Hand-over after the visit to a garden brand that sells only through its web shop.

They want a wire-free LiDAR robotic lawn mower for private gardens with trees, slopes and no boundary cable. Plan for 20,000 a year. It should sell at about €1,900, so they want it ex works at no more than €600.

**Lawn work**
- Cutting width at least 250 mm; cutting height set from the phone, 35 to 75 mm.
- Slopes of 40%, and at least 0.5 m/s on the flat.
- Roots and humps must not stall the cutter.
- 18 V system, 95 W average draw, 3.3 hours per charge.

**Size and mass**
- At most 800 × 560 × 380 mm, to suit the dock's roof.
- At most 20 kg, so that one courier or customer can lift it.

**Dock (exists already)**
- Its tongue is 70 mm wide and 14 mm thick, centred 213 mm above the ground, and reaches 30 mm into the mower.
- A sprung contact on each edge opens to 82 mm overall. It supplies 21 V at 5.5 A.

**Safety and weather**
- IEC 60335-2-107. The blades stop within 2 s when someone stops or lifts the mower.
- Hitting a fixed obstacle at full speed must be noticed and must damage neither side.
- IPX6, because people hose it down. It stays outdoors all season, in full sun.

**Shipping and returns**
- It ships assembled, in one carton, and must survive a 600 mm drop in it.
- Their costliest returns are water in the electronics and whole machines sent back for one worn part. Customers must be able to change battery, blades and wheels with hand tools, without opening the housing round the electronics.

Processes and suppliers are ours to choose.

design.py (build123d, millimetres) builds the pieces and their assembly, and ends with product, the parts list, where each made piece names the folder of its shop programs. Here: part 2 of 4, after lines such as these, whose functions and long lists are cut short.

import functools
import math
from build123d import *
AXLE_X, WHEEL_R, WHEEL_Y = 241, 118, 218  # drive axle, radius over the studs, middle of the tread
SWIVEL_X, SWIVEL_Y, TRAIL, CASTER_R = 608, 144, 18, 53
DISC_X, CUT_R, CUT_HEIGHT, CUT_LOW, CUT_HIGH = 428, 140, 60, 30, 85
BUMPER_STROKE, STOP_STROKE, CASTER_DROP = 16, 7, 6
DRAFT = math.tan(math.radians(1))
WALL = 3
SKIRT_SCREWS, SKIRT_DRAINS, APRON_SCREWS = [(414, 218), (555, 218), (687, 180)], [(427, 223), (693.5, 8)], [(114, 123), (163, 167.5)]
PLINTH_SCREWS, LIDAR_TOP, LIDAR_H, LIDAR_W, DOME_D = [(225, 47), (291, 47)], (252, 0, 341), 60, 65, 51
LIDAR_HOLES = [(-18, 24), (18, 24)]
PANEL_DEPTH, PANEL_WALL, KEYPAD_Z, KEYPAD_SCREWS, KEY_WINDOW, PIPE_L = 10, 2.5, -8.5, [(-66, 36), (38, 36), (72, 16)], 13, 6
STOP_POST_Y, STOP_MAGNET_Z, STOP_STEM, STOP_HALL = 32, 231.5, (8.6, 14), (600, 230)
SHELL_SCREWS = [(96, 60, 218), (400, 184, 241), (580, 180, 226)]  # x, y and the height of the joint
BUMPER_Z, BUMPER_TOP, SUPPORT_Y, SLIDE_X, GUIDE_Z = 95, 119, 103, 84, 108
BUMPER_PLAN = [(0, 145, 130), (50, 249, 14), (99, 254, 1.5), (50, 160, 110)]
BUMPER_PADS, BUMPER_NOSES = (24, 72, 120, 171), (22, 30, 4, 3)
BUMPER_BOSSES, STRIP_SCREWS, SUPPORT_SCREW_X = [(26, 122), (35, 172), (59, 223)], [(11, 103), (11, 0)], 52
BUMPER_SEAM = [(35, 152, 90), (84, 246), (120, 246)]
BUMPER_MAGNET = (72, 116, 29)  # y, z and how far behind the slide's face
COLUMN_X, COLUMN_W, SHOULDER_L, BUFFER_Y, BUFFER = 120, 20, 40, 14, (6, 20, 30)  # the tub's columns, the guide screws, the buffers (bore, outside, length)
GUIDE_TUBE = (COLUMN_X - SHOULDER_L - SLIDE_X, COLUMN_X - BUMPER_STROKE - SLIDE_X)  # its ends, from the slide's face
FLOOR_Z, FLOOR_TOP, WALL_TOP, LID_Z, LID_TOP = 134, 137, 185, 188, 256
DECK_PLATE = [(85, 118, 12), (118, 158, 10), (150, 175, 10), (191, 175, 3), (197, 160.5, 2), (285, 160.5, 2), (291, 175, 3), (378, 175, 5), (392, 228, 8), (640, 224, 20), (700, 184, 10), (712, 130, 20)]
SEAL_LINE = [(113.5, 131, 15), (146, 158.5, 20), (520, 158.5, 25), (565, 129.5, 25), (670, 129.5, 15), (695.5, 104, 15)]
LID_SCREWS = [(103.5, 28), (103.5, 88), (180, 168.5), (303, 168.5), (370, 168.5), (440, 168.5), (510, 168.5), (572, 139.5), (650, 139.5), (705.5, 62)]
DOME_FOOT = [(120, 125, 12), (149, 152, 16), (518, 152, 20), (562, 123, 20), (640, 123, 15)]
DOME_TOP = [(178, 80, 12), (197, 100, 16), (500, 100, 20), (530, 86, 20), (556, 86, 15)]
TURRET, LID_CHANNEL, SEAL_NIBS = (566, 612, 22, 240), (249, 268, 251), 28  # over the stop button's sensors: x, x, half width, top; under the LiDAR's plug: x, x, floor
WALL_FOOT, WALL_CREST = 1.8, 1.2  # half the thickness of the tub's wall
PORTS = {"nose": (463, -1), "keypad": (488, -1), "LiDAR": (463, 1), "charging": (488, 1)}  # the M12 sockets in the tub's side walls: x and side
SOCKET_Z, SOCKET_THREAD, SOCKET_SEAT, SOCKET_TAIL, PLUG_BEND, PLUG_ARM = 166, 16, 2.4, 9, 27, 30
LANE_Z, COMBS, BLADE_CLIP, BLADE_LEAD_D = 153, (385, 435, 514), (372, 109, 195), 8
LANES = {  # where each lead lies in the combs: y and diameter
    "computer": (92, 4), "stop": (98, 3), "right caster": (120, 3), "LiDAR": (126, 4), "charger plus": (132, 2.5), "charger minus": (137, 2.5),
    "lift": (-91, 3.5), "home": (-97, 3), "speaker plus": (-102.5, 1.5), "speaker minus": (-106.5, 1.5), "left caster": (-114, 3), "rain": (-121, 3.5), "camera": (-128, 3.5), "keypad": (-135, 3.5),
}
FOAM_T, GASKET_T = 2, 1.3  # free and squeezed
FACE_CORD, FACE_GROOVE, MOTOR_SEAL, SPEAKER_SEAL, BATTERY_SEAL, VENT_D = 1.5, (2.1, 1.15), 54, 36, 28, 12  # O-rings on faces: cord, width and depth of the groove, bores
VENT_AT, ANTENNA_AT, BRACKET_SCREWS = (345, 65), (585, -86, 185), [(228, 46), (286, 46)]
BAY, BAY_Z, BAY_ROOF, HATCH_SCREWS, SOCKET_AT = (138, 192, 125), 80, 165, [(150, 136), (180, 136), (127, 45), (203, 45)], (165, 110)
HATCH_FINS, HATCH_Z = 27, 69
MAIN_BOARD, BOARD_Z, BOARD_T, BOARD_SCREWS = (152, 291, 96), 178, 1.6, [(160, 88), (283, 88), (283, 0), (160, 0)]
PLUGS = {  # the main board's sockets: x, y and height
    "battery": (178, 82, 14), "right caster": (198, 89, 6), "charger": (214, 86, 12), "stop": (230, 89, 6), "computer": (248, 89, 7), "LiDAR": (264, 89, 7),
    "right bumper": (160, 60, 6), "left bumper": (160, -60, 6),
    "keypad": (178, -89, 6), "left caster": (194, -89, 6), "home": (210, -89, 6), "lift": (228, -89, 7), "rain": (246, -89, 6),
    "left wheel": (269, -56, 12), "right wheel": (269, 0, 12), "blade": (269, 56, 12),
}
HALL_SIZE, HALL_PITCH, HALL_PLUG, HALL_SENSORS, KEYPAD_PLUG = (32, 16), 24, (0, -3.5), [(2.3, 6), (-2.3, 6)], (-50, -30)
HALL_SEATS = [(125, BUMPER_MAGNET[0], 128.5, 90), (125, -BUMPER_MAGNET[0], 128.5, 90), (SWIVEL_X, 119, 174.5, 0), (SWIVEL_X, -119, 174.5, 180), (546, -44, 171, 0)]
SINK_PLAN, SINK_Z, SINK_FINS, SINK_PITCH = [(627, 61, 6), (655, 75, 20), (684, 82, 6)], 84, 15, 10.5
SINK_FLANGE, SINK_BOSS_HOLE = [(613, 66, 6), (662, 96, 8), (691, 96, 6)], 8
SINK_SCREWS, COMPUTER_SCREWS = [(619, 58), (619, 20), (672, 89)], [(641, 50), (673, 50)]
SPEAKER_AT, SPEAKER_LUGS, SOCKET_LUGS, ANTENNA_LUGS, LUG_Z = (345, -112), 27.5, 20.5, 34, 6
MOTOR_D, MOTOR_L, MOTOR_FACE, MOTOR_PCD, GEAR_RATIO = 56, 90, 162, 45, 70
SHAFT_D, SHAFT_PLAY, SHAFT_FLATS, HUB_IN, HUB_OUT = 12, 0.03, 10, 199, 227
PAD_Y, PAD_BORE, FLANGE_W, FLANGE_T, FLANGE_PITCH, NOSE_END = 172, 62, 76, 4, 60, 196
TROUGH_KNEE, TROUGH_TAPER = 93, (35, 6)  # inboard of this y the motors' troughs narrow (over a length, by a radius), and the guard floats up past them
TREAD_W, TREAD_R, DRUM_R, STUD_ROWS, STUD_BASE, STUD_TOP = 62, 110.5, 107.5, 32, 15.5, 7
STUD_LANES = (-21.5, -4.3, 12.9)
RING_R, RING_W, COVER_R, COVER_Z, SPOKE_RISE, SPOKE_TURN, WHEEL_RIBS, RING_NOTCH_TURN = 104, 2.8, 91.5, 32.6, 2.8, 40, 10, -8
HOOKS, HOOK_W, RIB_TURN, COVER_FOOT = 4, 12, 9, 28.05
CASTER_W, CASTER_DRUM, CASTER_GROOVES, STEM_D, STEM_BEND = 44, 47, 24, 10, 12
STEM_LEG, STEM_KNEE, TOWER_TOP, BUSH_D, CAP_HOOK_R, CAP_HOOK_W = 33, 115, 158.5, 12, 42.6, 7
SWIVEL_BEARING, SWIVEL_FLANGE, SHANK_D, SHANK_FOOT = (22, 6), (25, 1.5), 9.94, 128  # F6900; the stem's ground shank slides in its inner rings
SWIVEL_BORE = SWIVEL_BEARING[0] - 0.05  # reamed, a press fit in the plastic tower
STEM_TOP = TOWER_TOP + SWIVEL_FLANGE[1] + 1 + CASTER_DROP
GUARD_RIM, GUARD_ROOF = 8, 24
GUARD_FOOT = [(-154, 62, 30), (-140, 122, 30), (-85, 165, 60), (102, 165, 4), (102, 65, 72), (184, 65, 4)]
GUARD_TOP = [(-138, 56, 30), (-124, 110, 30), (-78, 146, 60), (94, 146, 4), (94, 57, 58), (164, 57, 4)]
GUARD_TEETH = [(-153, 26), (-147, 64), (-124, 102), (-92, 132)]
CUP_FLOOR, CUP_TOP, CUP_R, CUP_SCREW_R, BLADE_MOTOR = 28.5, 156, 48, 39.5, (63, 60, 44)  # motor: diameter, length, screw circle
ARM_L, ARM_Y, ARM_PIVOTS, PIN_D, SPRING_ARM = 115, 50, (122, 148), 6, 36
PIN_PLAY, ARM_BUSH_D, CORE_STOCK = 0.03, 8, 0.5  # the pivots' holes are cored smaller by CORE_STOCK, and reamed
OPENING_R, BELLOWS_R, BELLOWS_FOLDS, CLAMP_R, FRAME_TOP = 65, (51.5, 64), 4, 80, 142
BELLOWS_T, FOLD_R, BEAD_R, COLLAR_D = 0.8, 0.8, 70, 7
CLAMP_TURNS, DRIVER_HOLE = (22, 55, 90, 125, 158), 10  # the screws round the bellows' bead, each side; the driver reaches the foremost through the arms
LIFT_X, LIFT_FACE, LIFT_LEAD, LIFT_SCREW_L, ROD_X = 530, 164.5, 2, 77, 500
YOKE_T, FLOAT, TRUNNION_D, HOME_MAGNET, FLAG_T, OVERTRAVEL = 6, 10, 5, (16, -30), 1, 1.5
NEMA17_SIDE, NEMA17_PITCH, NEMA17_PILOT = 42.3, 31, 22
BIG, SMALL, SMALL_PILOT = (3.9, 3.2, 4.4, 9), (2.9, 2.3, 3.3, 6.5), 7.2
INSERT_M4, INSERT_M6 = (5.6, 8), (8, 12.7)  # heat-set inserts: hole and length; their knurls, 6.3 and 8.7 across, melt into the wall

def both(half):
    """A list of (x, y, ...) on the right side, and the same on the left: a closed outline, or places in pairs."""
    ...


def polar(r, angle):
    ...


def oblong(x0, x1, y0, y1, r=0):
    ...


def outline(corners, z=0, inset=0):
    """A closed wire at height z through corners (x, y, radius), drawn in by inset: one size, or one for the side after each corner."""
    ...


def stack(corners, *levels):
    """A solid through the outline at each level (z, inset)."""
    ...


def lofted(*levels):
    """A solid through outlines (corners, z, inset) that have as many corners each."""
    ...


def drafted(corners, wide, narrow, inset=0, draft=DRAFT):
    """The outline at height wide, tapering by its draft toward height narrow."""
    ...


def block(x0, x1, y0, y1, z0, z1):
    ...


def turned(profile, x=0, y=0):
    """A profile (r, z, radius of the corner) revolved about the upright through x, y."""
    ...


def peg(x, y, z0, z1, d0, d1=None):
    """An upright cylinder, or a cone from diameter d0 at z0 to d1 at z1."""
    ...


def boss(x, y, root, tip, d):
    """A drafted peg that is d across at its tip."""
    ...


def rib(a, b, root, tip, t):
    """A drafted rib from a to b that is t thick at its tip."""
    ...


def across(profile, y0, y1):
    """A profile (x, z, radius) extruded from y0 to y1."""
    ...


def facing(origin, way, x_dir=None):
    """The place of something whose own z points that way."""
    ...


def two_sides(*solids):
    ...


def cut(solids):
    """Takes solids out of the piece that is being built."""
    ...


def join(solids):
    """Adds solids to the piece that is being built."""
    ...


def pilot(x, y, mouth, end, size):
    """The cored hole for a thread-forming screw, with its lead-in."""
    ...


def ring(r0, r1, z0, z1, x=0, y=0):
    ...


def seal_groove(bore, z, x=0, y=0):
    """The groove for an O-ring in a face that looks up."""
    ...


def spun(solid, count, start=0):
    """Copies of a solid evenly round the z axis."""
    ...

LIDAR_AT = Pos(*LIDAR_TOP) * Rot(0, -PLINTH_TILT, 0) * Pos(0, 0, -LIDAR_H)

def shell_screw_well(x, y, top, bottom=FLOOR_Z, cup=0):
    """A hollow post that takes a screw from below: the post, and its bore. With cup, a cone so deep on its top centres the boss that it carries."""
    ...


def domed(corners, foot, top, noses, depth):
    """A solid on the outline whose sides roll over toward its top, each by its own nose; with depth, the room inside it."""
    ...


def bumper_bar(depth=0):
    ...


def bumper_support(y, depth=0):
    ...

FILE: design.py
def bumper_pad(y):
    """One of the raised pads along the bar's nose."""
    nose = outline(both(BUMPER_PLAN), BUMPER_Z)
    p = min((nose.position_at(k / 1200) for k in range(1200)), key=lambda p: abs(p.Y - y) * 20 + p.X)
    way = nose.tangent_at(p)
    place = Plane(origin=(p.X, p.Y, 0), x_dir=Vector(way.Y, -way.X) * math.copysign(1, way.Y), z_dir=(0, 0, 1)).location
    return place * (across([(1.2, 100), (0.8, 102), (1.1, 110.5, 6), (8, 117.3, 8), (22, 117.6), (22, 104)], -15, 15) & drafted(oblong(-10, 40, -12, 12), 99, 120, 0, 0.08))


def guide_notches():
    """Room for the slide's guide tubes and their screws' heads."""
    arch = [(-8.8, 90), (8.8, 90), (8.3, GUIDE_Z + 7.2, 6.5), (-8.3, GUIDE_Z + 7.2, 6.5)]
    return two_sides(facing((SLIDE_X - 5, SUPPORT_Y, 0), (1, 0, 0)) * stack(arch, (0, 0), (8, 0)) & across([(70, 80), (SLIDE_X + 2, 80), (SLIDE_X + 0.2, 120), (70, 120)], 80, 130))


def make_bumper():
    lanes, links = (-SUPPORT_Y, 0, SUPPORT_Y), [(26, 0), *BUMPER_BOSSES]
    screws = both(STRIP_SCREWS) + [(SUPPORT_SCREW_X, y) for y in lanes]
    ribs = [rib(a, b, BUMPER_TOP, BUMPER_Z + 5, 1.3) for a, b in zip(links[1:], links[2:])] + [rib((x - 26, y + k * 9), (x + 26, y - k * 9), BUMPER_TOP, BUMPER_Z + 5, 1.3) for k, (x, y) in enumerate(BUMPER_BOSSES)]
    ribs += [rib((0, y), (50, y), BUMPER_TOP, BUMPER_Z + 9, 1.3) for y in (36, 72)]
    spines = [rib((0, y), (SUPPORT_SCREW_X if y else SLIDE_X, y), 123, BUMPER_Z + 0.5, 1.6) for y in lanes] + [rib((49, y - 34), (49, y + 34), 123, BUMPER_Z + 0.5, 1.8) for y in lanes]
    collars = [domed(oblong(SLIDE_X - 4, SLIDE_X - 0.8, y - 14.4, y + 14.4), BUMPER_Z, 123, (9, 0.2, 9, 0.2), 0) for y in lanes]
    fins = [rib((58, y), (SLIDE_X - 3, y), 115, 124, 1) & across([(58, 116.5), (SLIDE_X - 9, 122.8, 4), (SLIDE_X - 3, 122.8), (SLIDE_X - 3, 116.5)], -5, 5) for y in (-1.6, 1.6)]
    seam = stack(both(BUMPER_SEAM), (BUMPER_TOP - 0.6, 0), (BUMPER_TOP + 1, -0.3)).cut(stack(both(BUMPER_SEAM), (BUMPER_TOP - 1, 0.5), (BUMPER_TOP + 2, 1.1))) & block(0, 100, -240, 240, 0, 200)
    middle = bumper_bar(1.2).fuse(*(bumper_support(y, 1.2) for y in lanes))
    with BuildPart() as bumper:  # the cover and the core of the bar as one moulding, with their seam as a groove
        join([bumper_bar(), *(bumper_support(y) for y in lanes)])
        join(two_sides(*(bumper_pad(y) for y in BUMPER_PADS)) + collars + fins)
        cut([bumper_bar(2.4), *(bumper_support(y, 2.4) for y in lanes)])
        join([solid & middle for solid in two_sides(*ribs) + spines + [boss(x, y, BUMPER_TOP, BUMPER_Z + 4, 8) for x, y in both(BUMPER_BOSSES)] + [boss(x, y, 123, BUMPER_Z, 8) for x, y in screws]])
        cut([*guide_notches(), seam])
        cut([pilot(x, y, BUMPER_Z, 112, BIG) for x, y in screws] + [peg(x, y, BUMPER_Z + 3, 115, 4.6, 4.2) for x, y in both(BUMPER_BOSSES)])
    return bumper.part


def make_bumper_strip():
    with BuildPart() as strip:
        join(stack(oblong(1, 20, -116, 116, 3), (BUMPER_Z, 0), (BUMPER_Z - 1.5, 0.1), (BUMPER_Z - 3, 1.5)))
        with Locations(*[(x, y, BUMPER_Z) for x, y in both(STRIP_SCREWS)]):
            Hole(BIG[2] / 2, 3)
    return strip.part


SLIDE_AT = facing((SLIDE_X, 0, 0), (1, 0, 0))  # the slide's own x is the mower's y, its y the height
GUIDE_BORE, GUIDE_SLOT, GUIDE_WAIST, TRUSS_Z, DRIVER_HOLE = 8.25, 1.6, sum(GUIDE_TUBE) / 2, (GUIDE_Z - 12, GUIDE_Z + 12), 9


def guide_bore(y, slot):
    """Close on the screw up and down, and flared sideways, so that one end of the bumper can give alone. One bore is a slot, which takes up the mouldings' difference in pitch."""
    (front, rear), r = GUIDE_TUBE, GUIDE_BORE / 2
    flare = (rear - GUIDE_WAIST) * BUMPER_STROKE / (2 * SUPPORT_Y)
    def section(wide, grow=0):
        return oblong(y - r - slot / 2 - wide - grow, y + r + slot / 2 + wide + grow, GUIDE_Z - r - grow, GUIDE_Z + r + grow, r + grow - 0.1)
    return lofted((section(flare, 0.6), front - 0.5), (section(flare, 0.1), front + 0.5), (section(0), GUIDE_WAIST), (section(flare, 0.1), rear + 0.5))


def driver_holes():
    """Through the truss, under the shell's front screws."""
    x, y, _ = SHELL_SCREWS[0]
    return [facing((v, TRUSS_Z[0] - 7, x - SLIDE_X), (0, 1, 0)) * peg(0, 0, 0, TRUSS_Z[1] - TRUSS_Z[0] + 11, DRIVER_HOLE + 0.6, DRIVER_HOLE) for v in (y, -y)]


def make_bumper_slide():
    """The bar behind the apron's window: two guide tubes, two magnet posts, and three tongues that carry the bumper."""
    lanes, (magnet_y, magnet_z, seat), (front, rear) = (-SUPPORT_Y, 0, SUPPORT_Y), BUMPER_MAGNET, GUIDE_TUBE
    truss = [(-114, 0), (114, 0), (114, 14), (108, 19.3), (-108, 19.3), (-114, 14)]
    with BuildPart() as slide:
        join(drafted(oblong(-124, 124, BUMPER_Z - 4.2, 123.5, 6), 0, WALL))
        join([drafted(oblong(y - 11, y + 11, BUMPER_Z - 4, BUMPER_Z, 1), 0.5, SUPPORT_SCREW_X - SLIDE_X - 7, 0, DRAFT * 0.6) for y in lanes])
        join([stack(oblong(y - 7.8, y + 7.8, GUIDE_Z - 6.5, GUIDE_Z + 6.5, 6.3), (front, 0), (0.5, -0.1), (WALL, -0.35), (rear, 0)) for y in lanes[::2]] + [boss(y, magnet_z, 1, seat + 4, 13.4) for y in (magnet_y, -magnet_y)])
        join([rib((-114, z), (114, z), 1, 21, 2.4) & across(truss, z - 3, z + 3) for z in TRUSS_Z])
        join([rib((y - 12, z), (y + 12, z), 1, 21, 3.8) & across(truss, z - 3, z + 3) for z in TRUSS_Z for y in (SHELL_SCREWS[0][1], -SHELL_SCREWS[0][1])])  # pads round the driver holes
        cut([guide_bore(-SUPPORT_Y, 0), guide_bore(SUPPORT_Y, GUIDE_SLOT), *driver_holes()])
        cut([turned([(0, 2.5), (4.2, 2.5), (4.6, seat), (5.1, seat), (5.1, seat + 5), (0, seat + 5)], y, magnet_z) for y in (magnet_y, -magnet_y)])
        cut([facing((y, BUMPER_Z - 6, SUPPORT_SCREW_X - SLIDE_X), (0, 1, 0)) * peg(0, 0, 0, 8, BIG[2]) for y in lanes])
    return slide.part


# ---- Tub, lid and what is screwed to them but for the underside
def motor_trough(r, y0, y1):
    """A round-bottomed pocket for a wheel motor."""
    def section(r, y):
        profile = [(AXLE_X - r - 0.5, FLOOR_TOP + 1), (AXLE_X - r + 0.5, WHEEL_R - r, r - 1.5), (AXLE_X + r - 0.5, WHEEL_R - r, r - 1.5), (AXLE_X + r + 0.5, FLOOR_TOP + 1)]
        return outline(profile).rotate(Axis.X, 90).translate((0, y, 0))

    length, taper = TROUGH_TAPER
    trough = Solid.make_loft([section(r - taper, TROUGH_KNEE - length), section(r, TROUGH_KNEE), section(r, y1 + 5)], ruled=True)
    return trough & drafted(oblong(150, 330, y0, y1), FLOOR_TOP + 2, 70)


def hall_holes(x, y, z, turn):
    return [(x + p[0], y + p[1], z) for p in (polar(HALL_PITCH / 2, turn), polar(-HALL_PITCH / 2, turn))]


def post(x, y, root, tip, size):
    """A screw post on the floor, cored from the floor's far side: the post, and its holes."""
    way = math.copysign(1, tip - root)
    depth = 3.6 * size[0]
    holes = [pilot(x, y, tip, tip - way * min(depth, abs(tip - root) + 1), size)]
    if abs(tip - root) > depth + 4:
        holes.append(peg(x, y, root - way * (WALL + 1), tip - way * (depth + 2), size[3] - 4 + 2 * DRAFT * abs(tip - root), size[3] - 3.6))
    return boss(x, y, root - way, tip, size[3]), holes


def tower(x, y, tip):
    """A tall hollow post on the floor for a small screw: the post, and its holes."""
    lean = DRAFT * (tip - 14 - FLOOR_Z)
    core = turned([(0, FLOOR_Z - 1), (4.5 + lean, FLOOR_Z - 1), (4.5, tip - 15), (1.5, tip - 11), (0, tip - 11)], x, y)
    return turned([(0, FLOOR_TOP - 1), (7 + lean, FLOOR_TOP - 1), (7, tip - 14), (3.4, tip - 9), (SMALL[3] / 2, tip), (0, tip)], x, y), [core, pilot(x, y, tip, tip - SMALL_PILOT, SMALL)]


def column(y, guide):
    """A box that hangs from the floor before the battery bay, for a guide screw or a buffer: its solids, and its pockets."""
    half, face, (hole, length) = COLUMN_W / 2, facing((COLUMN_X, y, GUIDE_Z), (-1, 0, 0)), INSERT_M6
    box = stack(oblong(COLUMN_X, BAY[0] - 1.5, y - half, y + half), (GUIDE_Z - 11, 0), (FLOOR_Z + 1, [-0.4, 0, -0.4, 0]))
    inside = oblong(COLUMN_X + WALL, BAY[0] - 3.6, y - half + 2.2, y + half - 2.2, 1)
    if not guide:
        return [box, face * turned([(0, -1), (BUFFER[0] / 2 + 0.25, -1), (BUFFER[0] / 2 + 0.15, 7), (BUFFER[0] / 2 - 0.5, 8), (0, 8)])], [drafted(inside, FLOOR_TOP + 1, GUIDE_Z - 8)]
    pockets = [drafted(inside, mouth, GUIDE_Z + end).cut(face * peg(0, 0, -20, 0, 14.6)) for mouth, end in ((FLOOR_TOP + 1, 5), (GUIDE_Z - 12, -5))]
    return [box], [*pockets, face * peg(0, 0, -length - 1.5, 1, hole)]


def comb(x, side):
    """A rib across the leads' lanes, whose slots narrow to pinch them."""
    lanes = [(y, d) for y, d in LANES.values() if y * side > 0]
    ends = [pick(abs(y) for y, _ in lanes) + more for pick, more in ((min, -4.5), (max, 4.5))]
    slots = [stack(oblong(x - 3, x + 3, y - d / 2, y + d / 2), (LANE_Z - d / 2, 0.1), (LANE_Z + 7, -0.35)) for y, d in lanes]
    return rib((x, side * ends[0]), (x, side * ends[1]), FLOOR_TOP - 1, LANE_Z + 6, 1.8).cut(*slots)


def socket_at(x, side):
    """On the inner face of the tub's side wall, looking out; its x points up."""
    lean = (WALL_FOOT - WALL_CREST) / (WALL_TOP - FLOOR_TOP + 1)
    return facing((x, side * (SEAL_LINE[1][1] - WALL_CREST - lean * (WALL_TOP - SOCKET_Z)), SOCKET_Z), (0, side, -lean), (0, side * lean, 1))


def socket_hole():
    """With the seat of the nut."""
    r = SOCKET_THREAD / 2 + 0.1
    return turned([(0, -1), (r, -1), (r + 0.1, SOCKET_SEAT), (11.5, SOCKET_SEAT), (11.7, 5), (0, 5)])


WALL_SOCKET_AT = {name: socket_at(*place) for name, place in PORTS.items()}
SPEAKER_GRILLE = [polar(r, 360 * k / count) for r, count in ((0, 1), (6.5, 6), (13, 12)) for k in range(count)]
CLAMP_SCREWS = [(DISC_X + x, y) for x, y in (polar(CLAMP_R, turn) for turn in CLAMP_TURNS)]
FRAME_SCREWS = [*CLAMP_SCREWS, (DISC_X - ARM_L - 19, 30), (LIFT_X + 32, 14)]
DRIVE_AT = [facing((AXLE_X, side * MOTOR_FACE, WHEEL_R), (0, side, 0), (-side, 0, 0)) for side in (-1, 1)]
FLANGE_HOLES = [(x, y) for x in (FLANGE_PITCH / 2, -FLANGE_PITCH / 2) for y in (FLANGE_PITCH / 2, -FLANGE_PITCH / 2)]


def pad_bore():
    r, pad = PAD_BORE / 2, PAD_Y - MOTOR_FACE
    return turned([(0, -7), (r - 0.12, -7), (r + 0.06, pad - 1), (r + 1, pad + 1), (0, pad + 1)])


def hall_pocket(x, y, z, wall=0):
    """The hollow in the floor that brings a Hall board down to the bumper's magnet; with wall, its outside."""
    length, width = HALL_SIZE
    return drafted(oblong(x - width / 2 - 0.9, x + width / 2 + 0.9 + wall, y - length / 2 - 0.9, y + length / 2 + 0.9, 0.8), FLOOR_TOP + (-1 if wall else 1), z - 1.8 - wall, -wall)

def tub_body(cored):
    """The tub as moulded, or with the seats of the casters' bearings reamed."""
    bay, seal = oblong(BAY[0], BAY[1], -BAY[2], BAY[2], 8), both(SEAL_LINE)
    posts = [post(x, y, FLOOR_TOP, LID_Z, BIG) for x, y in both(LID_SCREWS)] + [post(x, y, FLOOR_Z, BAY_Z - GASKET_T, BIG) for x, y in both(HATCH_SCREWS)]
    posts += [post(x, y, BAY_ROOF + WALL if x < BAY[1] else FLOOR_TOP, BOARD_Z, SMALL) for x, y in both(BOARD_SCREWS)]
    posts += [post(x, y, FLOOR_TOP, z, SMALL) for seat in HALL_SEATS[2:] for x, y, z in hall_holes(*seat)]
    posts += [tower(*hole) for hole in hall_holes(STOP_HALL[0], 0, STOP_HALL[1], 90)] + [tower(ANTENNA_AT[0] + x, *ANTENNA_AT[1:]) for x in (ANTENNA_LUGS, -ANTENNA_LUGS)] + [post(*BLADE_CLIP[:2], FLOOR_TOP, BLADE_CLIP[2], BIG)]
    columns = [column(side * y, y == SUPPORT_Y) for y in (SUPPORT_Y, BUFFER_Y) for side in (-1, 1)]
    wells = [shell_screw_well(x, y, z, cup=4) for x, y, z in both(SHELL_SCREWS)]
    pocketed = [hole for seat in HALL_SEATS[:2] for hole in hall_holes(*seat)]
    low = [(at[0] + x, at[1], z + LUG_Z) for at, pitch, z in ((SPEAKER_AT, SPEAKER_LUGS, FLOOR_TOP), (SOCKET_AT, SOCKET_LUGS, BAY_ROOF + WALL)) for x in (pitch, -pitch)]
    sunk, raised = both(FRAME_SCREWS + SINK_SCREWS), both(SKIRT_SCREWS + APRON_SCREWS)
    pad, r = PAD_Y - MOTOR_FACE, SWIVEL_BORE / 2
    tower_bore = [(r - 0.2, FLOOR_Z + 0.95), (r - 0.45, TOWER_TOP - 1.4)] if cored else [(r, FLOOR_Z + 0.6), (r, TOWER_TOP - 0.6)]
    with BuildPart() as tub:
        join(stack(both(DECK_PLATE), (FLOOR_Z, 0), (FLOOR_TOP, 0.05)))
        join(stack(seal, (FLOOR_TOP - 1, -WALL_FOOT), (WALL_TOP, -WALL_CREST)).cut(stack(seal, (FLOOR_TOP - 1, WALL_FOOT), (WALL_TOP, WALL_CREST))))
        join(stack(bay, (BAY_Z, -2.9), (FLOOR_Z + 1, -3.5), (BAY_ROOF + WALL, -2.2)))
        join(two_sides(motor_trough(MOTOR_D / 2 + 7, 63, 159) & block(0, 400, 0, 200, 0, FLOOR_TOP - 1), stack(oblong(AXLE_X - 40, AXLE_X + 40, 156.2, 160.9, 0), (78, 0.7), (FLOOR_Z + 0.5, 0), (158, 0.4))))
        join([solid for solid, _ in posts + wells] + [boss(x, y, z - LUG_Z - 1, z, SMALL[3]) for x, y, z in low] + [boss(x, y, FLOOR_Z + 1, FLOOR_Z - 11.5, BIG[3]) for x, y in sunk] + [boss(x, y, FLOOR_TOP - 1, FLOOR_Z + 17, BIG[3]) for x, y in raised])
        for y in (SWIVEL_Y, -SWIVEL_Y):
            join([boss(SWIVEL_X, y, FLOOR_TOP - 1, TOWER_TOP, 28), rib((SWIVEL_X - 28, y), (SWIVEL_X + 28, y), FLOOR_TOP - 1, TOWER_TOP - 5, 1.8), rib((SWIVEL_X, y), (SWIVEL_X, y * 1.22), FLOOR_TOP - 1, TOWER_TOP - 6, 1.8)])
            cut(turned([(0, FLOOR_Z - 1), (r + 0.9, FLOOR_Z - 1), *tower_bore, (r + 0.9, TOWER_TOP + 1), (0, TOWER_TOP + 1)], SWIVEL_X, y))
        join(two_sides(*(rib((x, 159), (x, 214), FLOOR_TOP - 1, FLOOR_TOP + 12, 1.8) for x in (425, 475, 495))) + [comb(x, side) for x in COMBS for side in (-1, 1)])
        join([place * solid for place in DRIVE_AT for solid in (boss(0, 0, -3, pad, PAD_BORE + 6), *(boss(x, y, -3, pad, BIG[3]) for x, y in FLANGE_HOLES))])
        join([solid for solids, _ in columns for solid in solids] + [peg(*SPEAKER_AT, FLOOR_TOP - 1, FLOOR_TOP + 4, 45, 44.6)])
        join([hall_pocket(x, y, z, 2.2) for x, y, z, _ in HALL_SEATS[:2]])
        cut([hall_pocket(x, y, z) for x, y, z, _ in HALL_SEATS[:2]])
        join([turned([(0, z - 9), (3.1, z - 9), (3.25, z - 3), (3.2, z), (0, z)], x, y) for x, y, z in pocketed])
        cut([stack(bay, (BAY_Z - 1, -0.9), (BAY_ROOF, 0)), *two_sides(motor_trough(MOTOR_D / 2 + 4, 66, 156.2))])
        cut([place * solid for place in DRIVE_AT for solid in (pad_bore(), *(pilot(x, y, pad, -2.6, BIG) for x, y in FLANGE_HOLES))])
        cut([hole for _, holes in posts for hole in holes] + [bore for _, bore in wells] + [pilot(x, y, z, z - SMALL_PILOT, SMALL) for x, y, z in low + pocketed])
        cut([pilot(x, y, FLOOR_TOP, FLOOR_Z - 9.5, BIG) for x, y in sunk] + [pilot(x, y, FLOOR_Z, FLOOR_Z + 15, BIG) for x, y in raised])
        cut([pocket for _, pockets in columns for pocket in pockets] + [place * socket_hole() for place in WALL_SOCKET_AT.values()])
        cut([peg(DISC_X, 0, FLOOR_Z - 1, FLOOR_TOP + 1, 2 * OPENING_R, 2 * OPENING_R + 0.2), stack(both(SINK_PLAN), (FLOOR_Z - 1, -0.4), (FLOOR_TOP + 1, -0.5)), drafted(oblong(SOCKET_AT[0] - 11, SOCKET_AT[0] + 11, SOCKET_AT[1] - 6, SOCKET_AT[1] + 6, 1), BAY_ROOF + 4, BAY_ROOF - 1, -0.1)])
        cut([peg(*SPEAKER_AT, FLOOR_TOP, FLOOR_TOP + 5, 40.2, 40.5), *(peg(SPEAKER_AT[0] + x, SPEAKER_AT[1] + y, FLOOR_Z - 1, FLOOR_TOP + 1, 4) for x, y in SPEAKER_GRILLE)])
        cut([seal_groove(SPEAKER_SEAL, FLOOR_TOP, *SPEAKER_AT), seal_groove(BATTERY_SEAL, BAY_ROOF + WALL, *SOCKET_AT)])
    return tub.part


def make_tub():
    return tub_body(False)


def seal_nibs():
    """Pairs of ribs in the lid's groove, 3.4 apart, that pinch the seal's cord."""
    line = outline(both(SEAL_LINE))
    nib = across([(1.7, LID_Z + 0.5), (1.75, WALL_TOP - 1), (3, WALL_TOP - 3.5), (3.4, LID_Z + 0.5)], -0.8, 0.8)
    places = [Plane(origin=line.position_at(t), x_dir=line.tangent_at(t), z_dir=(0, 0, 1)).location for t in ((k + 0.5) / SEAL_NIBS for k in range(SEAL_NIBS))]
    return [place * Rot(0, 0, turn) * nib for place in places for turn in (90, -90)]


def make_lid():
    seal, foot, top = both(SEAL_LINE), both(DOME_FOOT), both(DOME_TOP)
    turret, channel = oblong(TURRET[0], TURRET[1], -TURRET[2], TURRET[2], 3), oblong(*LID_CHANNEL[:2], -11, 130, 3)
    with BuildPart() as lid:
        join(stack(seal, (WALL_TOP - 4, -4.45), (LID_Z, -4.6), (LID_Z + WALL, -4.5)))
        join([drafted(oblong(x - 7, x + 7, y - 7, y + 7, 1.5), LID_Z, LID_Z + WALL) for x, y in both(LID_SCREWS)])
        join([lofted((foot, LID_Z + WALL - 0.5), (top, LID_TOP)), drafted(turret, 205, TURRET[3])])
        join([boss(x, y, LID_TOP - 1, LID_TOP + 3, BIG[3]) for x, y in both(BRACKET_SCREWS)])
        cut(stack(seal, (WALL_TOP - 5, -2.7), (LID_Z, -2.5)).cut(stack(seal, (WALL_TOP - 6, 2.7), (LID_Z + 1, 2.5))))
        cut(stack(seal, (WALL_TOP - 5, 4.4), (LID_Z, 4.6)))
        cut([lofted((foot, LID_Z - 0.5, 2.4), (top, LID_TOP - WALL, 0.6)), drafted(turret, 200, TURRET[3] - WALL, 2.4)])
        join([boss(x, y, LID_TOP - 1, LID_TOP - 11, BIG[3]) for x, y in both(BRACKET_SCREWS)] + [rib((x, -97), (x, 97), LID_TOP - 1, LID_TOP - 10, 1.6) for x in (202, 320)])
        join([drafted(channel, LID_TOP - 1, LID_CHANNEL[2] - WALL, -WALL) & lofted((foot, LID_Z + 1, 1), (top, LID_TOP - 0.5, 0.6)), *seal_nibs()])
        cut([pilot(x, y, LID_TOP + 3, LID_TOP - 9, BIG) for x, y in both(BRACKET_SCREWS)] + [peg(x, y, LID_Z - 1, LID_Z + 4, BIG[2]) for x, y in both(LID_SCREWS)])
        cut([drafted(channel, LID_TOP + 1, LID_CHANNEL[2]), peg(*VENT_AT, LID_TOP - 4, LID_TOP + 1, VENT_D)])
    return lid.part


def make_battery_hatch():
    x0, x1, half = BAY
    with BuildPart() as hatch:
        join(drafted(oblong(x0 - 4, x1 + 4, -half - 17, half + 17, 12), BAY_Z - GASKET_T, BAY_Z - GASKET_T - WALL))
        join([drafted(oblong(x0 - 17, x1 + 17, y - 6.5, y + 6.5, 3), BAY_Z - GASKET_T, BAY_Z - GASKET_T - WALL) for _, y in both(HATCH_SCREWS[-1:])])
        join(drafted(oblong(x0 - 2, x1 + 2, -half - 3, half + 3, 10), BAY_Z - 4, HATCH_Z + 1).cut(drafted(oblong(x0 + 0.4, x1 - 0.4, -half - 0.6, half + 0.6, 8), HATCH_Z, BAY_Z - 3)))
        window = hatch_gasket_shape()[1]
        join(drafted(window, BAY_Z - 2, BAY_Z - 0.3, 0.1).cut(drafted(window, BAY_Z, BAY_Z - GASKET_T, 1.7)))
        pitch = 2 * (half - 7) / (HATCH_FINS - 1)
        join([rib((x0 + 4, y), (x1 - 6, y), BAY_Z - 4, HATCH_Z, 1.8) & across([(x0 + 3, BAY_Z), (x0 + 13, HATCH_Z - 1), (x1, HATCH_Z - 1), (x1, BAY_Z)], y - 3, y + 3) for y in (pitch * (k - HATCH_FINS // 2) for k in range(HATCH_FINS))])
        with Locations(*[(x, y, BAY_Z) for x, y in both(HATCH_SCREWS)]):
            Hole(BIG[2] / 2, 6)
    return hatch.part


def hatch_gasket_shape():
    x0, x1, half = BAY
    return [oblong(x0 - 4, x1 + 4, -half - 4.5, half + 4.5, 11), oblong(x0 + 9, x1 - 9, -half + 14, half - 14, 6)]


def sink_gasket_shape():
    return [both(SINK_FLANGE), both([(627, 61.8, 5), (654.8, 75.6, 20), (684.6, 82.8, 6)])]


def gasket(outer, inner, holes=()):
    with BuildPart() as sheet:
        with BuildSketch():
            add(Face(outline(outer)))
            add(Face(outline(inner)), mode=Mode.SUBTRACT)
            if holes:
                with Locations(*holes):
                    Circle(SINK_BOSS_HOLE / 2, mode=Mode.SUBTRACT)
        extrude(amount=FOAM_T, dir=(0, 0, 1))
    return sheet.part


def make_hatch_gasket():
    return gasket(*hatch_gasket_shape())


def make_sink_gasket():
    return gasket(*sink_gasket_shape(), both(SINK_SCREWS))


def make_heat_sink():
    plan, top = both(SINK_PLAN), FLOOR_TOP + GASKET_T
    lanes = [SINK_PITCH * (k - SINK_FINS // 2) for k in range(SINK_FINS)]
    with BuildPart() as sink:
        join(drafted(both(SINK_FLANGE), top, top + WALL))
        join([drafted(plan, top + 1, SINK_Z, 0, 1.5 * DRAFT)] + [peg(x, y, top + 1, FLOOR_TOP, 7.6, 7.4) for x, y in both(SINK_SCREWS)])
        for y in lanes:
            front = 631 + max(0, abs(y) - 58) * 2.1
            join(lofted((oblong(front, 681, y - 1.6, y + 1.6), SINK_Z + 1), (oblong(front + 5, 680.4, y - 1.25, y + 1.25), SINK_Z - 14), (oblong(front + 13, 680, y - 1, y + 1), SINK_Z - 24)))
        cut(drafted(plan, top + 4, SINK_Z + WALL, 2.9, 1.5 * DRAFT))
        join([peg(x, y, SINK_Z + 2, SINK_Z + 11, 7.8, 7) for x, y in both(COMPUTER_SCREWS)] + [drafted(oblong(644, 670, -16, 16, 3), SINK_Z + 2, SINK_Z + 5.5, 0, 0.06)])
        cut([peg(x, y, SINK_Z + 4.5, SINK_Z + 12, 2.25, 2.5) for x, y in both(COMPUTER_SCREWS)] + [peg(x, y, FLOOR_TOP - 1, top + 4, BIG[2], BIG[2] + 0.4) for x, y in both(SINK_SCREWS)])
    return sink.part


def plug_arch():
    """The way out of the bracket for the LiDAR's plug and lead."""
    return drafted(oblong(*LID_CHANNEL[:2], LIDAR_W / 2 - 6, 60), LID_TOP, LID_TOP + 12, 0.5, 0.1)


def make_lidar_bracket():
    x, foot, half = LIDAR_AT.position.X, LID_TOP + 3, LIDAR_W / 2
    with BuildPart() as bracket:
        join(drafted(oblong(x - 37, x + 37, -53, 53, 7), foot, foot + WALL))
        join(drafted(oblong(x - half, x + half, -half, half, 6), foot + 1, 295, 0, 0.04).cut(LIDAR_AT * block(-50, 50, -50, 50, 0, 30)))
        cut(drafted(oblong(x - half, x + half, -half, half, 6), foot - 1, 295, 2.8, 0.04).cut(LIDAR_AT * block(-50, 50, -50, 50, -WALL, 30)))
        cut([peg(*tuple((LIDAR_AT * Pos(u, v, -1.5)).position)[:2], 272, 287, 4.2, 3.4) for u, v in both(LIDAR_HOLES)] + [peg(x, 0, 274, 286, 19, 18)])
        cut([peg(u, v, foot - 1, foot + 4, BIG[2] + 0.4, BIG[2]) for u, v in both(BRACKET_SCREWS)] + [plug_arch()])
    return bracket.part


def bare_board(corners, holes, pegs=()):
    with BuildPart() as board:
        with BuildSketch():
            add(Face(outline(corners)))
            with Locations(*holes):
                Circle(1.6, mode=Mode.SUBTRACT)
            for peg_at in pegs:
                with Locations(peg_at):
                    Circle(1.5, mode=Mode.SUBTRACT)
        extrude(amount=BOARD_T, dir=(0, 0, 1))
    return board.part


MAIN_OUTLINE = oblong(MAIN_BOARD[0], MAIN_BOARD[1], -MAIN_BOARD[2], MAIN_BOARD[2])
KEYPAD_OUTLINE = both([(-98, 10), (-77, 52), (73, 52), (93, 10)])
HALL_OUTLINE, HALL_HOLES = oblong(-HALL_SIZE[0] / 2, HALL_SIZE[0] / 2, -HALL_SIZE[1] / 2, HALL_SIZE[1] / 2), [(HALL_PITCH / 2, 0), (-HALL_PITCH / 2, 0)]


def make_main_board():
    x, y, _ = PLUGS["battery"]
    return bare_board(MAIN_OUTLINE, both(BOARD_SCREWS), [(x + side * 8.02, y - 3.2) for side in (-1, 1)])  # pegs of the Mega-Fit header


def make_keypad_board():
    return bare_board(KEYPAD_OUTLINE, both(KEYPAD_SCREWS))


def make_hall_board():
    return bare_board(HALL_OUTLINE, HALL_HOLES)


# ---- Wheel drive; z counts outward from the motor's face
BEARING_SEAT, SEAL_SEAT, O_RING_Z, O_RING_GROOVE = (28, 18), (22, 26), (3, 6.4), 58  # seats: diameter and floor
MOTOR_HOLES = [polar(MOTOR_PCD / 2, 45 + 90 * k) for k in range(4)]


def axle_housing(stock):
    """The bearing housing, as cast (with stock) or as machined."""
    pad, nose, spigot = PAD_Y - MOTOR_FACE, NOSE_END - MOTOR_FACE, PAD_BORE / 2 - 0.15
    seal, floor = SEAL_SEAT[0] / 2, SEAL_SEAT[1]
    land = [(9, floor + stock), (9.1, floor - WALL), (10.9, floor - WALL), (11, BEARING_SEAT[1] - stock)]
    if stock:
        bore = [(seal - stock, nose), (seal - stock - 0.2, floor + stock), *land, (13.05, BEARING_SEAT[1] - stock), (13.75, -stock), (spigot + stock - 0.1, -stock), (spigot + stock + 0.2, pad)]
    else:
        bore = [(seal + 0.4, nose), (seal, nose - 1), (seal, floor), *land, (BEARING_SEAT[0] / 2, BEARING_SEAT[1]), (BEARING_SEAT[0] / 2, 0.5), (BEARING_SEAT[0] / 2 + 0.5, 0), (spigot - 0.8, 0), (spigot, 0.8),
                (spigot, O_RING_Z[0]), (O_RING_GROOVE / 2, O_RING_Z[0]), (O_RING_GROOVE / 2, O_RING_Z[1]), (spigot, O_RING_Z[1]), (spigot, pad)]
    with BuildPart() as housing:
        with BuildSketch(Plane.XZ):
            Polygon(*bore, (spigot, pad + FLANGE_T), (27, pad + FLANGE_T), (26.5, 4), (17.9, 4), (17.3, 21), (14.6, 23), (14.2, nose), align=None)
        revolve(axis=Axis.Z)
        join(drafted(oblong(-FLANGE_W / 2, FLANGE_W / 2, -FLANGE_W / 2, FLANGE_W / 2, 8), pad, pad + FLANGE_T, 0, 0.04).cut(peg(0, 0, 0, 20, 57)))
        cut([peg(x, y, pad - 1, pad + 5, BIG[2], BIG[2] + 0.5) for x, y in FLANGE_HOLES] + [peg(x, y, -2, 5, 4.8, 4.2) for x, y in MOTOR_HOLES])
    return housing.part


def make_axle_housing():
    return axle_housing(0)


# ---- Drive wheel; z counts outward from the middle of the tread
def drum_r(z):
    return DRUM_R - 0.6 * DRAFT * (z + TREAD_W / 2)


def make_wheel():
    half, hub_in, hub_out, r0, r1 = TREAD_W / 2, HUB_IN - WHEEL_Y, HUB_OUT - WHEEL_Y, RING_R - RING_W / 2 - 0.05, RING_R + RING_W / 2 + 0.05
    seat = COVER_R + 0.3
    with BuildPart() as wheel:
        with BuildSketch(Plane.XZ):
            Polygon((r1, -half), (DRUM_R, -half), (drum_r(half), half), (r1, half), (r1, half - 1.5), (r0, half - 1.5), (r0 - 0.1, half - 3), (seat + 0.4, half - 3),
                    (seat, 17), (88, 17), (14, 4), (10, 4), (9.8, hub_out), (0, hub_out), (0, hub_in), (9.8, hub_in), (10.2, 1), (14, 1), (88, 14), (seat + 2.8, 14), (seat + 3.1, half - 6), (103.8, half - 6), (104.5, 2 - half), (r1, 2 - half), align=None)
        revolve(axis=Axis.Z)
        web = across([(9, -14), (30, -14), (80, 2), (105.5, -10), (105.5, 26), (93.5, 26), (93.5, 15.5), (88, 15.5), (14, 2.5), (9, 2.5)], -3, 3) & rib((0, 0), (110, 0), 27, -15, 1.6)
        join(spun(web, WHEEL_RIBS, RIB_TURN))
        cut(spun(drafted(oblong(88.4, seat - 0.25, -HOOK_W / 2 - 0.3, HOOK_W / 2 + 0.3), 17.5, 13), HOOKS))
        cut(spun(drafted(oblong(r1 - 0.5, r1 + 0.55, -1.1, 1.1), half + 1, half - 1.2), 4, RING_NOTCH_TURN))  # notches at the red ring
        cut(turned([(0, hub_in - 1), (SHAFT_D / 2 + 0.9, hub_in - 1), (SHAFT_D / 2 + 0.05, hub_in + 0.5), (SHAFT_D / 2 + 0.05, hub_out - WALL), (3.2, hub_out - WALL), (3.2, hub_out + 1), (0, hub_out + 1)]).cut(*spun(block(SHAFT_FLATS / 2 + 0.05, 9, -9, 9, -40, 40), 2)))
    return wheel.part


def make_tyre():
    half = TREAD_W / 2
    def stud(lane):
        base, top = ([polar(across_flats / math.sqrt(3), 60 * k) for k in range(6)] for across_flats in (STUD_BASE + 1.5, STUD_TOP))
        return facing((0, 0, lane), (1, 0, 0)) * lofted((base, TREAD_R - 1.6), (top, WHEEL_R - 0.05))
    with BuildPart() as tyre:
        join(turned([(DRUM_R, -half), (TREAD_R - 0.7, -half), (TREAD_R, 0.7 - half), (TREAD_R, half - 0.7), (TREAD_R - 0.7, half), (drum_r(half), half)]))
        join([stud(lane * (-1) ** row).rotate(Axis.Z, 360 * (row + 0.5) / STUD_ROWS) for row in range(STUD_ROWS) for lane in STUD_LANES])
    return tyre.part


def make_wheel_ring():
    with BuildPart() as trim:
        with BuildSketch(Plane.XZ):
            r0, r1 = RING_R - RING_W / 2, RING_R + RING_W / 2
            Polygon((r0, 0), (r1, 0), (r1 - 0.03, 1.6), (r1 - 0.7, 2.2), (r0 + 0.7, 2.2), (r0 + 0.03, 1.6), align=None)
        revolve(axis=Axis.Z)
    return trim.part


def make_wheel_cover():
    spoke = [polar(r, a) for r, a in ((31, -2), (62, -1.2), (63, -9), (89.5, -42), (90, -57), (90, -71.4), (31, -70))]
    hub = [polar(30, 72 * k) for k in range(5)]
    back, top, rim = COVER_Z - 2.2, COVER_Z + SPOKE_RISE, RING_R - RING_W / 2 - 0.3
    hook = [(89.2, back + 0.5), (89.6, 11), (90.8, 11), (92.1, 13.2), (92.1, 13.95), (91.4, 13.95), (91.4, COVER_FOOT), (92.2, COVER_FOOT), (92.3, back + 0.5)]
    with BuildPart() as cover:
        with BuildSketch(Plane.XZ):
            Polygon((0, COVER_Z), (COVER_R, COVER_Z), (rim - 0.05, 30), (rim, COVER_FOOT), (rim - 2, COVER_FOOT), (COVER_R + 1.5, 29.8), (COVER_R - 0.3, back), (0, back), align=None)
        revolve(axis=Axis.Z)
        join(spun(across(hook, -9, 9) & drafted(oblong(80, 100, -HOOK_W / 2, HOOK_W / 2), back + 1, 10), HOOKS))
        join(spun(stack(spoke, (COVER_Z - 0.3, 0), (top, 2.6)), 5, SPOKE_TURN) + [stack(hub, (COVER_Z - 0.3, 0), (top + 0.3, 2.4)).rotate(Axis.Z, SPOKE_TURN)])
        cut(spun(stack(spoke, (back - 0.1, 2.9), (top - 2.2, 4.9)), 5, SPOKE_TURN) + [stack(hub, (top - 1.7, 6.4), (top + 1, 4.2)).rotate(Axis.Z, SPOKE_TURN), stack(hub, (back - 0.1, 2), (back + 1.2, 3)).rotate(Axis.Z, SPOKE_TURN)])
    return cover.part


# ---- Casters
def stem_path(side):
    """The stem's corners from its top, about the swivel axis; side 1 for the right caster."""
    return [Vector(0, 0, STEM_TOP), Vector(0, 0, STEM_KNEE), Vector(-TRAIL, -side * STEM_LEG, STEM_KNEE), Vector(-TRAIL, -side * STEM_LEG, CASTER_R), Vector(-TRAIL, side * AXLE_END, CASTER_R)]


AXLE_END, HUB_HALF, STEM_PIN_D, STEM_TAP, STEM_TAP_DRILL = 13.3, 12, 3, (5, 12), (4.2, 15)
STEM_PINS = (FLOOR_Z - SWIVEL_FLANGE[1] - 2.5, HUB_HALF + 4.3)


def swivel_pin_at(side):
    corners = stem_path(side)
    return facing((0, 0, STEM_PINS[0]), (corners[2] - corners[1]).normalized(), (0, 0, 1))


def caster_stem(side):
    corners = stem_path(side)
    with BuildPart() as stem:
        with BuildLine() as path:
            FilletPolyline(*corners, radius=STEM_BEND)
        with BuildSketch(Plane.XY.offset(STEM_TOP)):
            Circle(STEM_D / 2)
        sweep(path=path.line)
        cut(ring(SHANK_D / 2, STEM_D, SHANK_FOOT, STEM_TOP + 1))
        cut([place * peg(0, 0, -depth, 1, d) for place in (Pos(corners[0]), facing(corners[-1], (0, side, 0))) for d, depth in (STEM_TAP, STEM_TAP_DRILL)])
        cut([swivel_pin_at(side) * peg(0, 0, -6, 6, STEM_PIN_D), peg(-TRAIL, -side * STEM_PINS[1], CASTER_R - 6, CASTER_R + 6, STEM_PIN_D)])
    return stem.part


def stem_threads(side):
    (d, depth), (top, *_, end) = STEM_TAP, stem_path(side)
    return [{"male": False, "d": d, "pitch": 0.8, "from": list(a), "to": list(a + Vector(way) * depth)} for a, way in ((top, (0, 0, -1)), (end, (0, -side, 0)))]


def make_right_caster_stem():
    return caster_stem(1)


def make_left_caster_stem():
    return caster_stem(-1)


def cap_windows():
    """Where the cap's hooks pass through the caster wheel's web."""
    return spun(drafted(oblong(CAP_HOOK_R - 3, CAP_HOOK_R + 0.2, -CAP_HOOK_W / 2 - 0.4, CAP_HOOK_W / 2 + 0.4), 1.5, -1.5), HOOKS)


def caster_wheel_body(cored):
    """The wheel as moulded, or with its bore reamed for the bushes."""
    half, mouth = CASTER_W / 2, HUB_HALF - 0.4
    bore = [(5.9, mouth - 0.1), (5.78, 3), (5.5, 3), (5.6, -3), (5.78, -3), (5.9, 0.1 - mouth)] if cored else [(BUSH_D / 2, mouth), (BUSH_D / 2, -mouth)]
    with BuildPart() as wheel:
        with BuildSketch(Plane.XZ):
            Polygon((6.4, -HUB_HALF), (9, -HUB_HALF), (9.3, -1.5), (CASTER_DRUM - 3, -1.5), (CASTER_DRUM - 2.6, -half), (CASTER_DRUM, -half), (CASTER_DRUM - 0.6, half), (CASTER_DRUM - 2.6, half), (CASTER_DRUM - 2.65, half - 4), (CASTER_DRUM - 3.4, half - 4),
                    (CASTER_DRUM - 3.6, 1.5), (9.3, 1.5), (9, HUB_HALF), (6.4, HUB_HALF), *bore, align=None)
        revolve(axis=Axis.Z)
        join(spun(rib((8, 0), (CASTER_DRUM - 2, 0), 1, 10, 1.6), 6, 15) + spun(rib((8, 0), (CASTER_DRUM - 2, 0), -1, -9, 1.6), 6, 45))
        cut(cap_windows())
    return wheel.part


def make_caster_wheel():
    return caster_wheel_body(False)


def make_caster_tyre():
    half = CASTER_W / 2
    with BuildPart() as tyre:
        with BuildSketch(Plane.XZ):
            Polygon((CASTER_DRUM, -half), (CASTER_R - 4, -half), (CASTER_R - 1, 6 - half), (CASTER_R, 0), (CASTER_R - 1, half - 6), (CASTER_R - 4, half), (CASTER_DRUM - 0.6, half), align=None)
        revolve(axis=Axis.Z)
        cut(spun(stack(oblong(CASTER_R - 1.8, CASTER_R + 3, -1.1, 1.1), (-half, -0.4), (0, 0), (half, -0.4)), CASTER_GROOVES, 180 / CASTER_GROOVES))
    return tyre.part


def make_caster_cap():
    r, half = CASTER_DRUM - 2.85, CASTER_W / 2
    hook = [(CAP_HOOK_R + dx, z) for dx, z in ((-1.8, half - 1), (-1.4, -4.4), (-0.4, -4.4), (0.7, -2.3), (0.7, -1.6), (0, -1.6), (0, half - 1))]
    with BuildPart() as cap:
        with BuildSketch(Plane.XZ):
            Polygon((0, half + 2), (r - 8, half + 1.6), (r - 0.2, half), (r, half - 4), (r - 2, half - 4), (r - 2.2, half - 1.6), (r - 8, half - 0.4), (0, half), align=None)
        revolve(axis=Axis.Z)
        join(spun(across(hook, -9, 9) & drafted(oblong(30, 50, -CAP_HOOK_W / 2, CAP_HOOK_W / 2), half, -5), HOOKS))
        cut(turned([(5, half + 1.4), (5.8, half + 1.4), (6.2, half + 3), (4.6, half + 3)], 0, -29))
    return cap.part


def make_magnet_cap():
    """Sits on the stem's top and carries the magnet that shows whether the caster has dropped."""
    with BuildPart() as cap:
        with BuildSketch(Plane.XZ):
            Polygon((2.7, 0), (5.1, 0), (5.2, -1), (6.6, -1), (6.8, -0.5), (8.4, -0.5), (8.3, 1), (4.95, 1), (4.88, 5.9), (2.7, 5.9), align=None)
        revolve(axis=Axis.Z)
    return cap.part


# ---- Cutting deck; z counts from the blades' plane, x from the disc's axis
def make_guard():
    foot, top = both(GUARD_FOOT), both(GUARD_TOP)
    tooth = [(-9, GUARD_ROOF + 2), (-8, GUARD_RIM - 1, 12), (4, -3, 3), (9, -3), (9.5, GUARD_ROOF + 2)]
    lip_tooth = [(-175, GUARD_RIM + 13.5), (-171, GUARD_RIM - 1, 14), (-149, -2.5), (-149, GUARD_RIM), (-152, GUARD_RIM + 1)]
    with BuildPart() as guard:
        join(lofted((foot, GUARD_RIM, 0), (top, GUARD_ROOF + WALL, 0)))
        join(across([(-153, GUARD_RIM), (-180, GUARD_RIM + 15), (-180, GUARD_RIM + 18), (-150, GUARD_RIM + 2)], -55, 55))
        cut(lofted((foot, GUARD_RIM - 1, 2.9), (top, GUARD_ROOF, 1.6)))
        fence = lofted((foot, GUARD_RIM, 1.4), (top, GUARD_ROOF + 1.5, 0.8)).fuse(stack(foot, (GUARD_RIM - 12, 1.4), (GUARD_RIM, 1.4)))
        join([(Pos(x, y) * (across(tooth, -3, 3) & rib((-12, 0), (12, 0), GUARD_ROOF + 3, -4, 2))).cut(peg(0, 0, -5, 30, 2 * CUT_R + 6, 2 * CUT_R + 5)) & fence for x, y in both(GUARD_TEETH)])
        join([across(lip_tooth, y - 3, y + 3) & rib((-180, y), (-140, y), GUARD_ROOF + 3, -4, 2) for _, y in both(GUARD_TEETH[:1])])
        join([solid for solid in spun(rib((62, 0), (100, 0), GUARD_ROOF + 2, GUARD_ROOF + 6, 1.8), 12, 15) if abs(solid.center().X - 60) > 20 or abs(solid.center().Y) < 30])
        cut([peg(0, 0, GUARD_ROOF - 1, GUARD_ROOF + 4, 60.3, 60.6), *spun(peg(CUP_SCREW_R, 0, GUARD_ROOF - 1, GUARD_ROOF + 4, BIG[2]), 4, 45)])
    return guard.part


def cup_r(z):
    return CUP_R - DRAFT * (CUP_TOP - z)


FORK_END, FORK_Z, FORK_Y, NOTCH_TURN = LIFT_X - DISC_X + 8, CUP_TOP - 7, 17, 55

def motor_cup(cored):
    """The cup as moulded, or with its pivot holes reamed."""
    floor = CUP_FLOOR + WALL
    with BuildPart() as cup:
        with BuildSketch(Plane.XZ):
            Polygon((13.1, CUP_FLOOR), (27.6, CUP_FLOOR), (27.8, GUARD_ROOF), (29.6, GUARD_ROOF), (30, GUARD_ROOF + 0.6), (30.1, CUP_FLOOR), (cup_r(CUP_FLOOR), CUP_FLOOR), (CUP_R, CUP_TOP), (CUP_R - WALL, CUP_TOP), (cup_r(floor) - WALL, floor), (13.1, floor), align=None)
        revolve(axis=Axis.Z)
        room = peg(0, 0, floor, CUP_TOP + 1, 2 * cup_r(floor) - WALL, 2 * CUP_R - WALL)
        fork = drafted(both([(30, 24), (62, FORK_Y, 2)]), CUP_TOP, CUP_TOP - WALL)
        gusset = across([(30, CUP_TOP), (30, CUP_TOP - 34), (FORK_END - 34, FORK_Z - 6.5), (FORK_END, FORK_Z - 6.5, 2), (FORK_END, CUP_TOP)], 0, 30) & rib((20, FORK_Y), (120, FORK_Y), CUP_TOP + 1, CUP_TOP - 35, 2.6)
        eyes = [facing((0, 0, z), (0, 1, 0)) * boss(0, 0, 30, ARM_Y - 0.3, 13) for z in ARM_PIVOTS]
        join([solid.cut(room) for solid in (fork, *two_sides(gusset.cut(fork_slot()), *eyes))])
        join(spun(drafted([(CUP_SCREW_R - 4.5, -4.5, 4.4), (44.6, -4.5), (44.6, 4.5), (CUP_SCREW_R - 4.5, 4.5, 4.4)], floor - 1, floor + 13, -0.2), 4, 45))
        join(spun(boss(CUP_SCREW_R, 0, CUP_FLOOR + 1, GUARD_ROOF + WALL, COLLAR_D - 0.1), 4, 45))  # the guard is screwed against these, through the bellows
        cut(spun(pilot(CUP_SCREW_R, 0, GUARD_ROOF + WALL, floor + 11, BIG), 4, 45) + spun(peg(BLADE_MOTOR[2] / 2, 0, CUP_FLOOR - 1, floor + 1, 4.4), 4))
        cut([facing((0, 0, z), (0, 1, 0)) * peg(0, 0, -60, 60, PIN_D - cored * CORE_STOCK) for z in ARM_PIVOTS] + [lead_notch()])
        cut(seal_groove(MOTOR_SEAL, floor))
    return cup.part


def make_motor_cup():
    return motor_cup(False)


def fork_slot():
    half = TRUNNION_D / 2 + 0.15
    return across([(FORK_END - 12, FORK_Z - half, 2), (FORK_END - 1, FORK_Z - half), (FORK_END + 1, FORK_Z - half - 1.2), (FORK_END + 1, FORK_Z + half + 1.2), (FORK_END - 1, FORK_Z + half), (FORK_END - 12, FORK_Z + half, 2)], FORK_Y - 3, 90)


def lead_notch():
    """Pinches the blade motor's lead where it leaves the cup."""
    return stack(oblong(38, 58, -BLADE_LEAD_D / 2, BLADE_LEAD_D / 2), (CUP_TOP - 13 - BLADE_LEAD_D / 2, 0.2), (CUP_TOP + 1, -0.7)).rotate(Axis.Z, NOTCH_TURN)


def lift_arm_body(cored):
    """About its fixed pivot: as moulded, or with its eyes reamed for the bushes."""
    with BuildPart() as arm:
        join(stack(oblong(17, 59, -ARM_Y - 4, ARM_Y + 4), (-1.5, 0.05), (0, 0), (1.5, 0.05)))
        join(two_sides(stack(oblong(0, ARM_L, ARM_Y + 2, ARM_Y + 6), (-5.5, 0.12), (0, 0), (5.5, 0.12))))
        join([stack(oblong(x, x + 2.2, -ARM_Y - 3, ARM_Y + 3), (-4.5, 0.1), (0, 0), (4.5, 0.1)) for x in (19, 55.5)])
        join(two_sides(*(facing((x, 0, 0), (0, 1, 0)) * peg(0, 0, ARM_Y - 1, ARM_Y + 9, 14) & stack(oblong(-9, ARM_L + 9, ARM_Y, ARM_Y + 8), (-8, 0.1), (0, 0), (8, 0.1)) for x in (0, ARM_L))))
        join(boss(SPRING_ARM, 0, -1, -6, 11))
        cut([facing((x, 0, 0), (0, 1, 0)) * peg(0, 0, -60, 60, ARM_BUSH_D - cored * CORE_STOCK) for x in (0, ARM_L)] + [peg(SPRING_ARM, 0, -7, -1.5, 7.2, 7)])
        cut([peg(x - PIVOT_X, y, -2, 2, DRIVER_HOLE, DRIVER_HOLE + 0.2) for x, y in both(CLAMP_SCREWS[-1:])])
    return arm.part


def make_lift_arm():
    return lift_arm_body(False)


# With reamed eyes and bushes each pivot has 0.07 of play, which tilts the deck by 0.3 degrees.
PIN_R, PIN_HALF, PIN_GROOVE = (PIN_D - PIN_PLAY) / 2, ARM_Y + 9.3, (5, 0.8)  # groove for a DIN 6799 clip
PIN_PROFILE = [(0, -PIN_HALF - 2), (4.7, -PIN_HALF - 2), (5, -PIN_HALF - 1.7), (5, -PIN_HALF), (PIN_R, -PIN_HALF), (PIN_R, PIN_HALF), (PIN_GROOVE[0] / 2, PIN_HALF), (PIN_GROOVE[0] / 2, PIN_HALF + PIN_GROOVE[1]),
               (PIN_R, PIN_HALF + PIN_GROOVE[1]), (PIN_R, PIN_HALF + 3), (PIN_R - 0.6, PIN_HALF + 3.6), (0, PIN_HALF + 3.6)]


def make_pivot_pin():
    with BuildPart() as pin:
        with BuildSketch(Plane.XZ):
            Polygon(*PIN_PROFILE, align=None)
        revolve(axis=Axis.Z)
    return pin.part


PIVOT_X, NUT_LOW = DISC_X - ARM_L, CUT_LOW + FORK_Z - YOKE_T / 2 - FLAG_T  # top of the nut's flange at the lowest cut
NUT_HOLES = [(8, 0), (-8, 0)]
STEPPER_HOLES = [(x, y) for x in (NEMA17_PITCH / 2, -NEMA17_PITCH / 2) for y in (NEMA17_PITCH / 2, -NEMA17_PITCH / 2)]


def lift_frame(cored):
    """Clamps the bellows to the tub's floor, and carries the arms' pivots and the lift motor: as moulded, or with its pivot holes reamed."""
    base, top, box = FRAME_TOP - WALL, CUT_HEIGHT + ARM_PIVOTS[1] + 9, oblong(LIFT_X - 22, LIFT_X + 22, -22, 22, 3)
    with BuildPart() as frame:
        join([peg(DISC_X, 0, base, FRAME_TOP, 2 * CLAMP_R + 12, 2 * CLAMP_R + 11.8), drafted(oblong(PIVOT_X - 25, DISC_X - 60, -52, 52, 4), base, FRAME_TOP), drafted(oblong(DISC_X + 70, LIFT_X + 39, -29, 29, 5), base, FRAME_TOP)])
        join([boss(x, y, base + 1, FLOOR_TOP, 8.4) for x, y in both(FRAME_SCREWS)])
        join(turned([(OPENING_R + r, z) for r, z in ((0.2, FRAME_TOP - 1), (2.4, FRAME_TOP - 1), (2.2, FRAME_TOP + 10), (0.4, FRAME_TOP + 10))], DISC_X))
        cheek = lofted((oblong(PIVOT_X - 12, PIVOT_X + 26, 44.6, 48.8), FRAME_TOP - 1), (oblong(PIVOT_X - 11.5, PIVOT_X + 11, 44.9, 48.5), FRAME_TOP + 26), (oblong(PIVOT_X - 11, PIVOT_X + 10, 45.4, 48), top))
        join(two_sides(cheek, *(facing((PIVOT_X, 0, CUT_HEIGHT + z), (0, 1, 0)) * boss(0, 0, 46.5, ARM_Y - 0.3, 13) for z in ARM_PIVOTS)) + [rib((PIVOT_X - 9, -46), (PIVOT_X - 9, 46), FRAME_TOP - 1, top - 2, 1.8)])
        join([stack(box, (FRAME_TOP - 1, -3.6), (LIFT_FACE + WALL, -3)), drafted([(ROD_X - 6, -6, 0.5), (LIFT_X - 23.5, -6), (LIFT_X - 23.5, 6), (ROD_X - 6, 6, 0.5)], FRAME_TOP - 1, LIFT_FACE + WALL, -0.2), boss(PIVOT_X + SPRING_ARM, 0, FRAME_TOP - 1, FRAME_TOP + 5, 11)])
        cut([peg(DISC_X, 0, base - 1, FRAME_TOP + 1, 2 * OPENING_R - 0.2, 2 * OPENING_R), stack(box, (base - 1, -0.7), (LIFT_FACE, -0.2)), peg(PIVOT_X + SPRING_ARM, 0, FRAME_TOP, FRAME_TOP + 6, 7, 7.2)])
        cut([peg(x, y, FLOOR_TOP - 1, FRAME_TOP + 1, BIG[2]) for x, y in both(FRAME_SCREWS)] + [peg(LIFT_X + x, y, LIFT_FACE - 1, LIFT_FACE + 4, 3.4) for x, y in STEPPER_HOLES])
        cut([peg(LIFT_X, 0, LIFT_FACE - 1, LIFT_FACE + 4, NEMA17_PILOT + 0.2), peg(ROD_X, 0, FRAME_TOP + 7, LIFT_FACE + 4, PIN_D - 0.1, PIN_D - 0.05), peg(ROD_X, 0, base - 1, FRAME_TOP + 8, 5.2, 4.8), stepper_window()])
        cut([facing((PIVOT_X, 0, CUT_HEIGHT + z), (0, 1, 0)) * peg(0, 0, -60, 60, PIN_D - cored * CORE_STOCK) for z in ARM_PIVOTS])
    return frame.part


def make_lift_frame():
    return lift_frame(False)
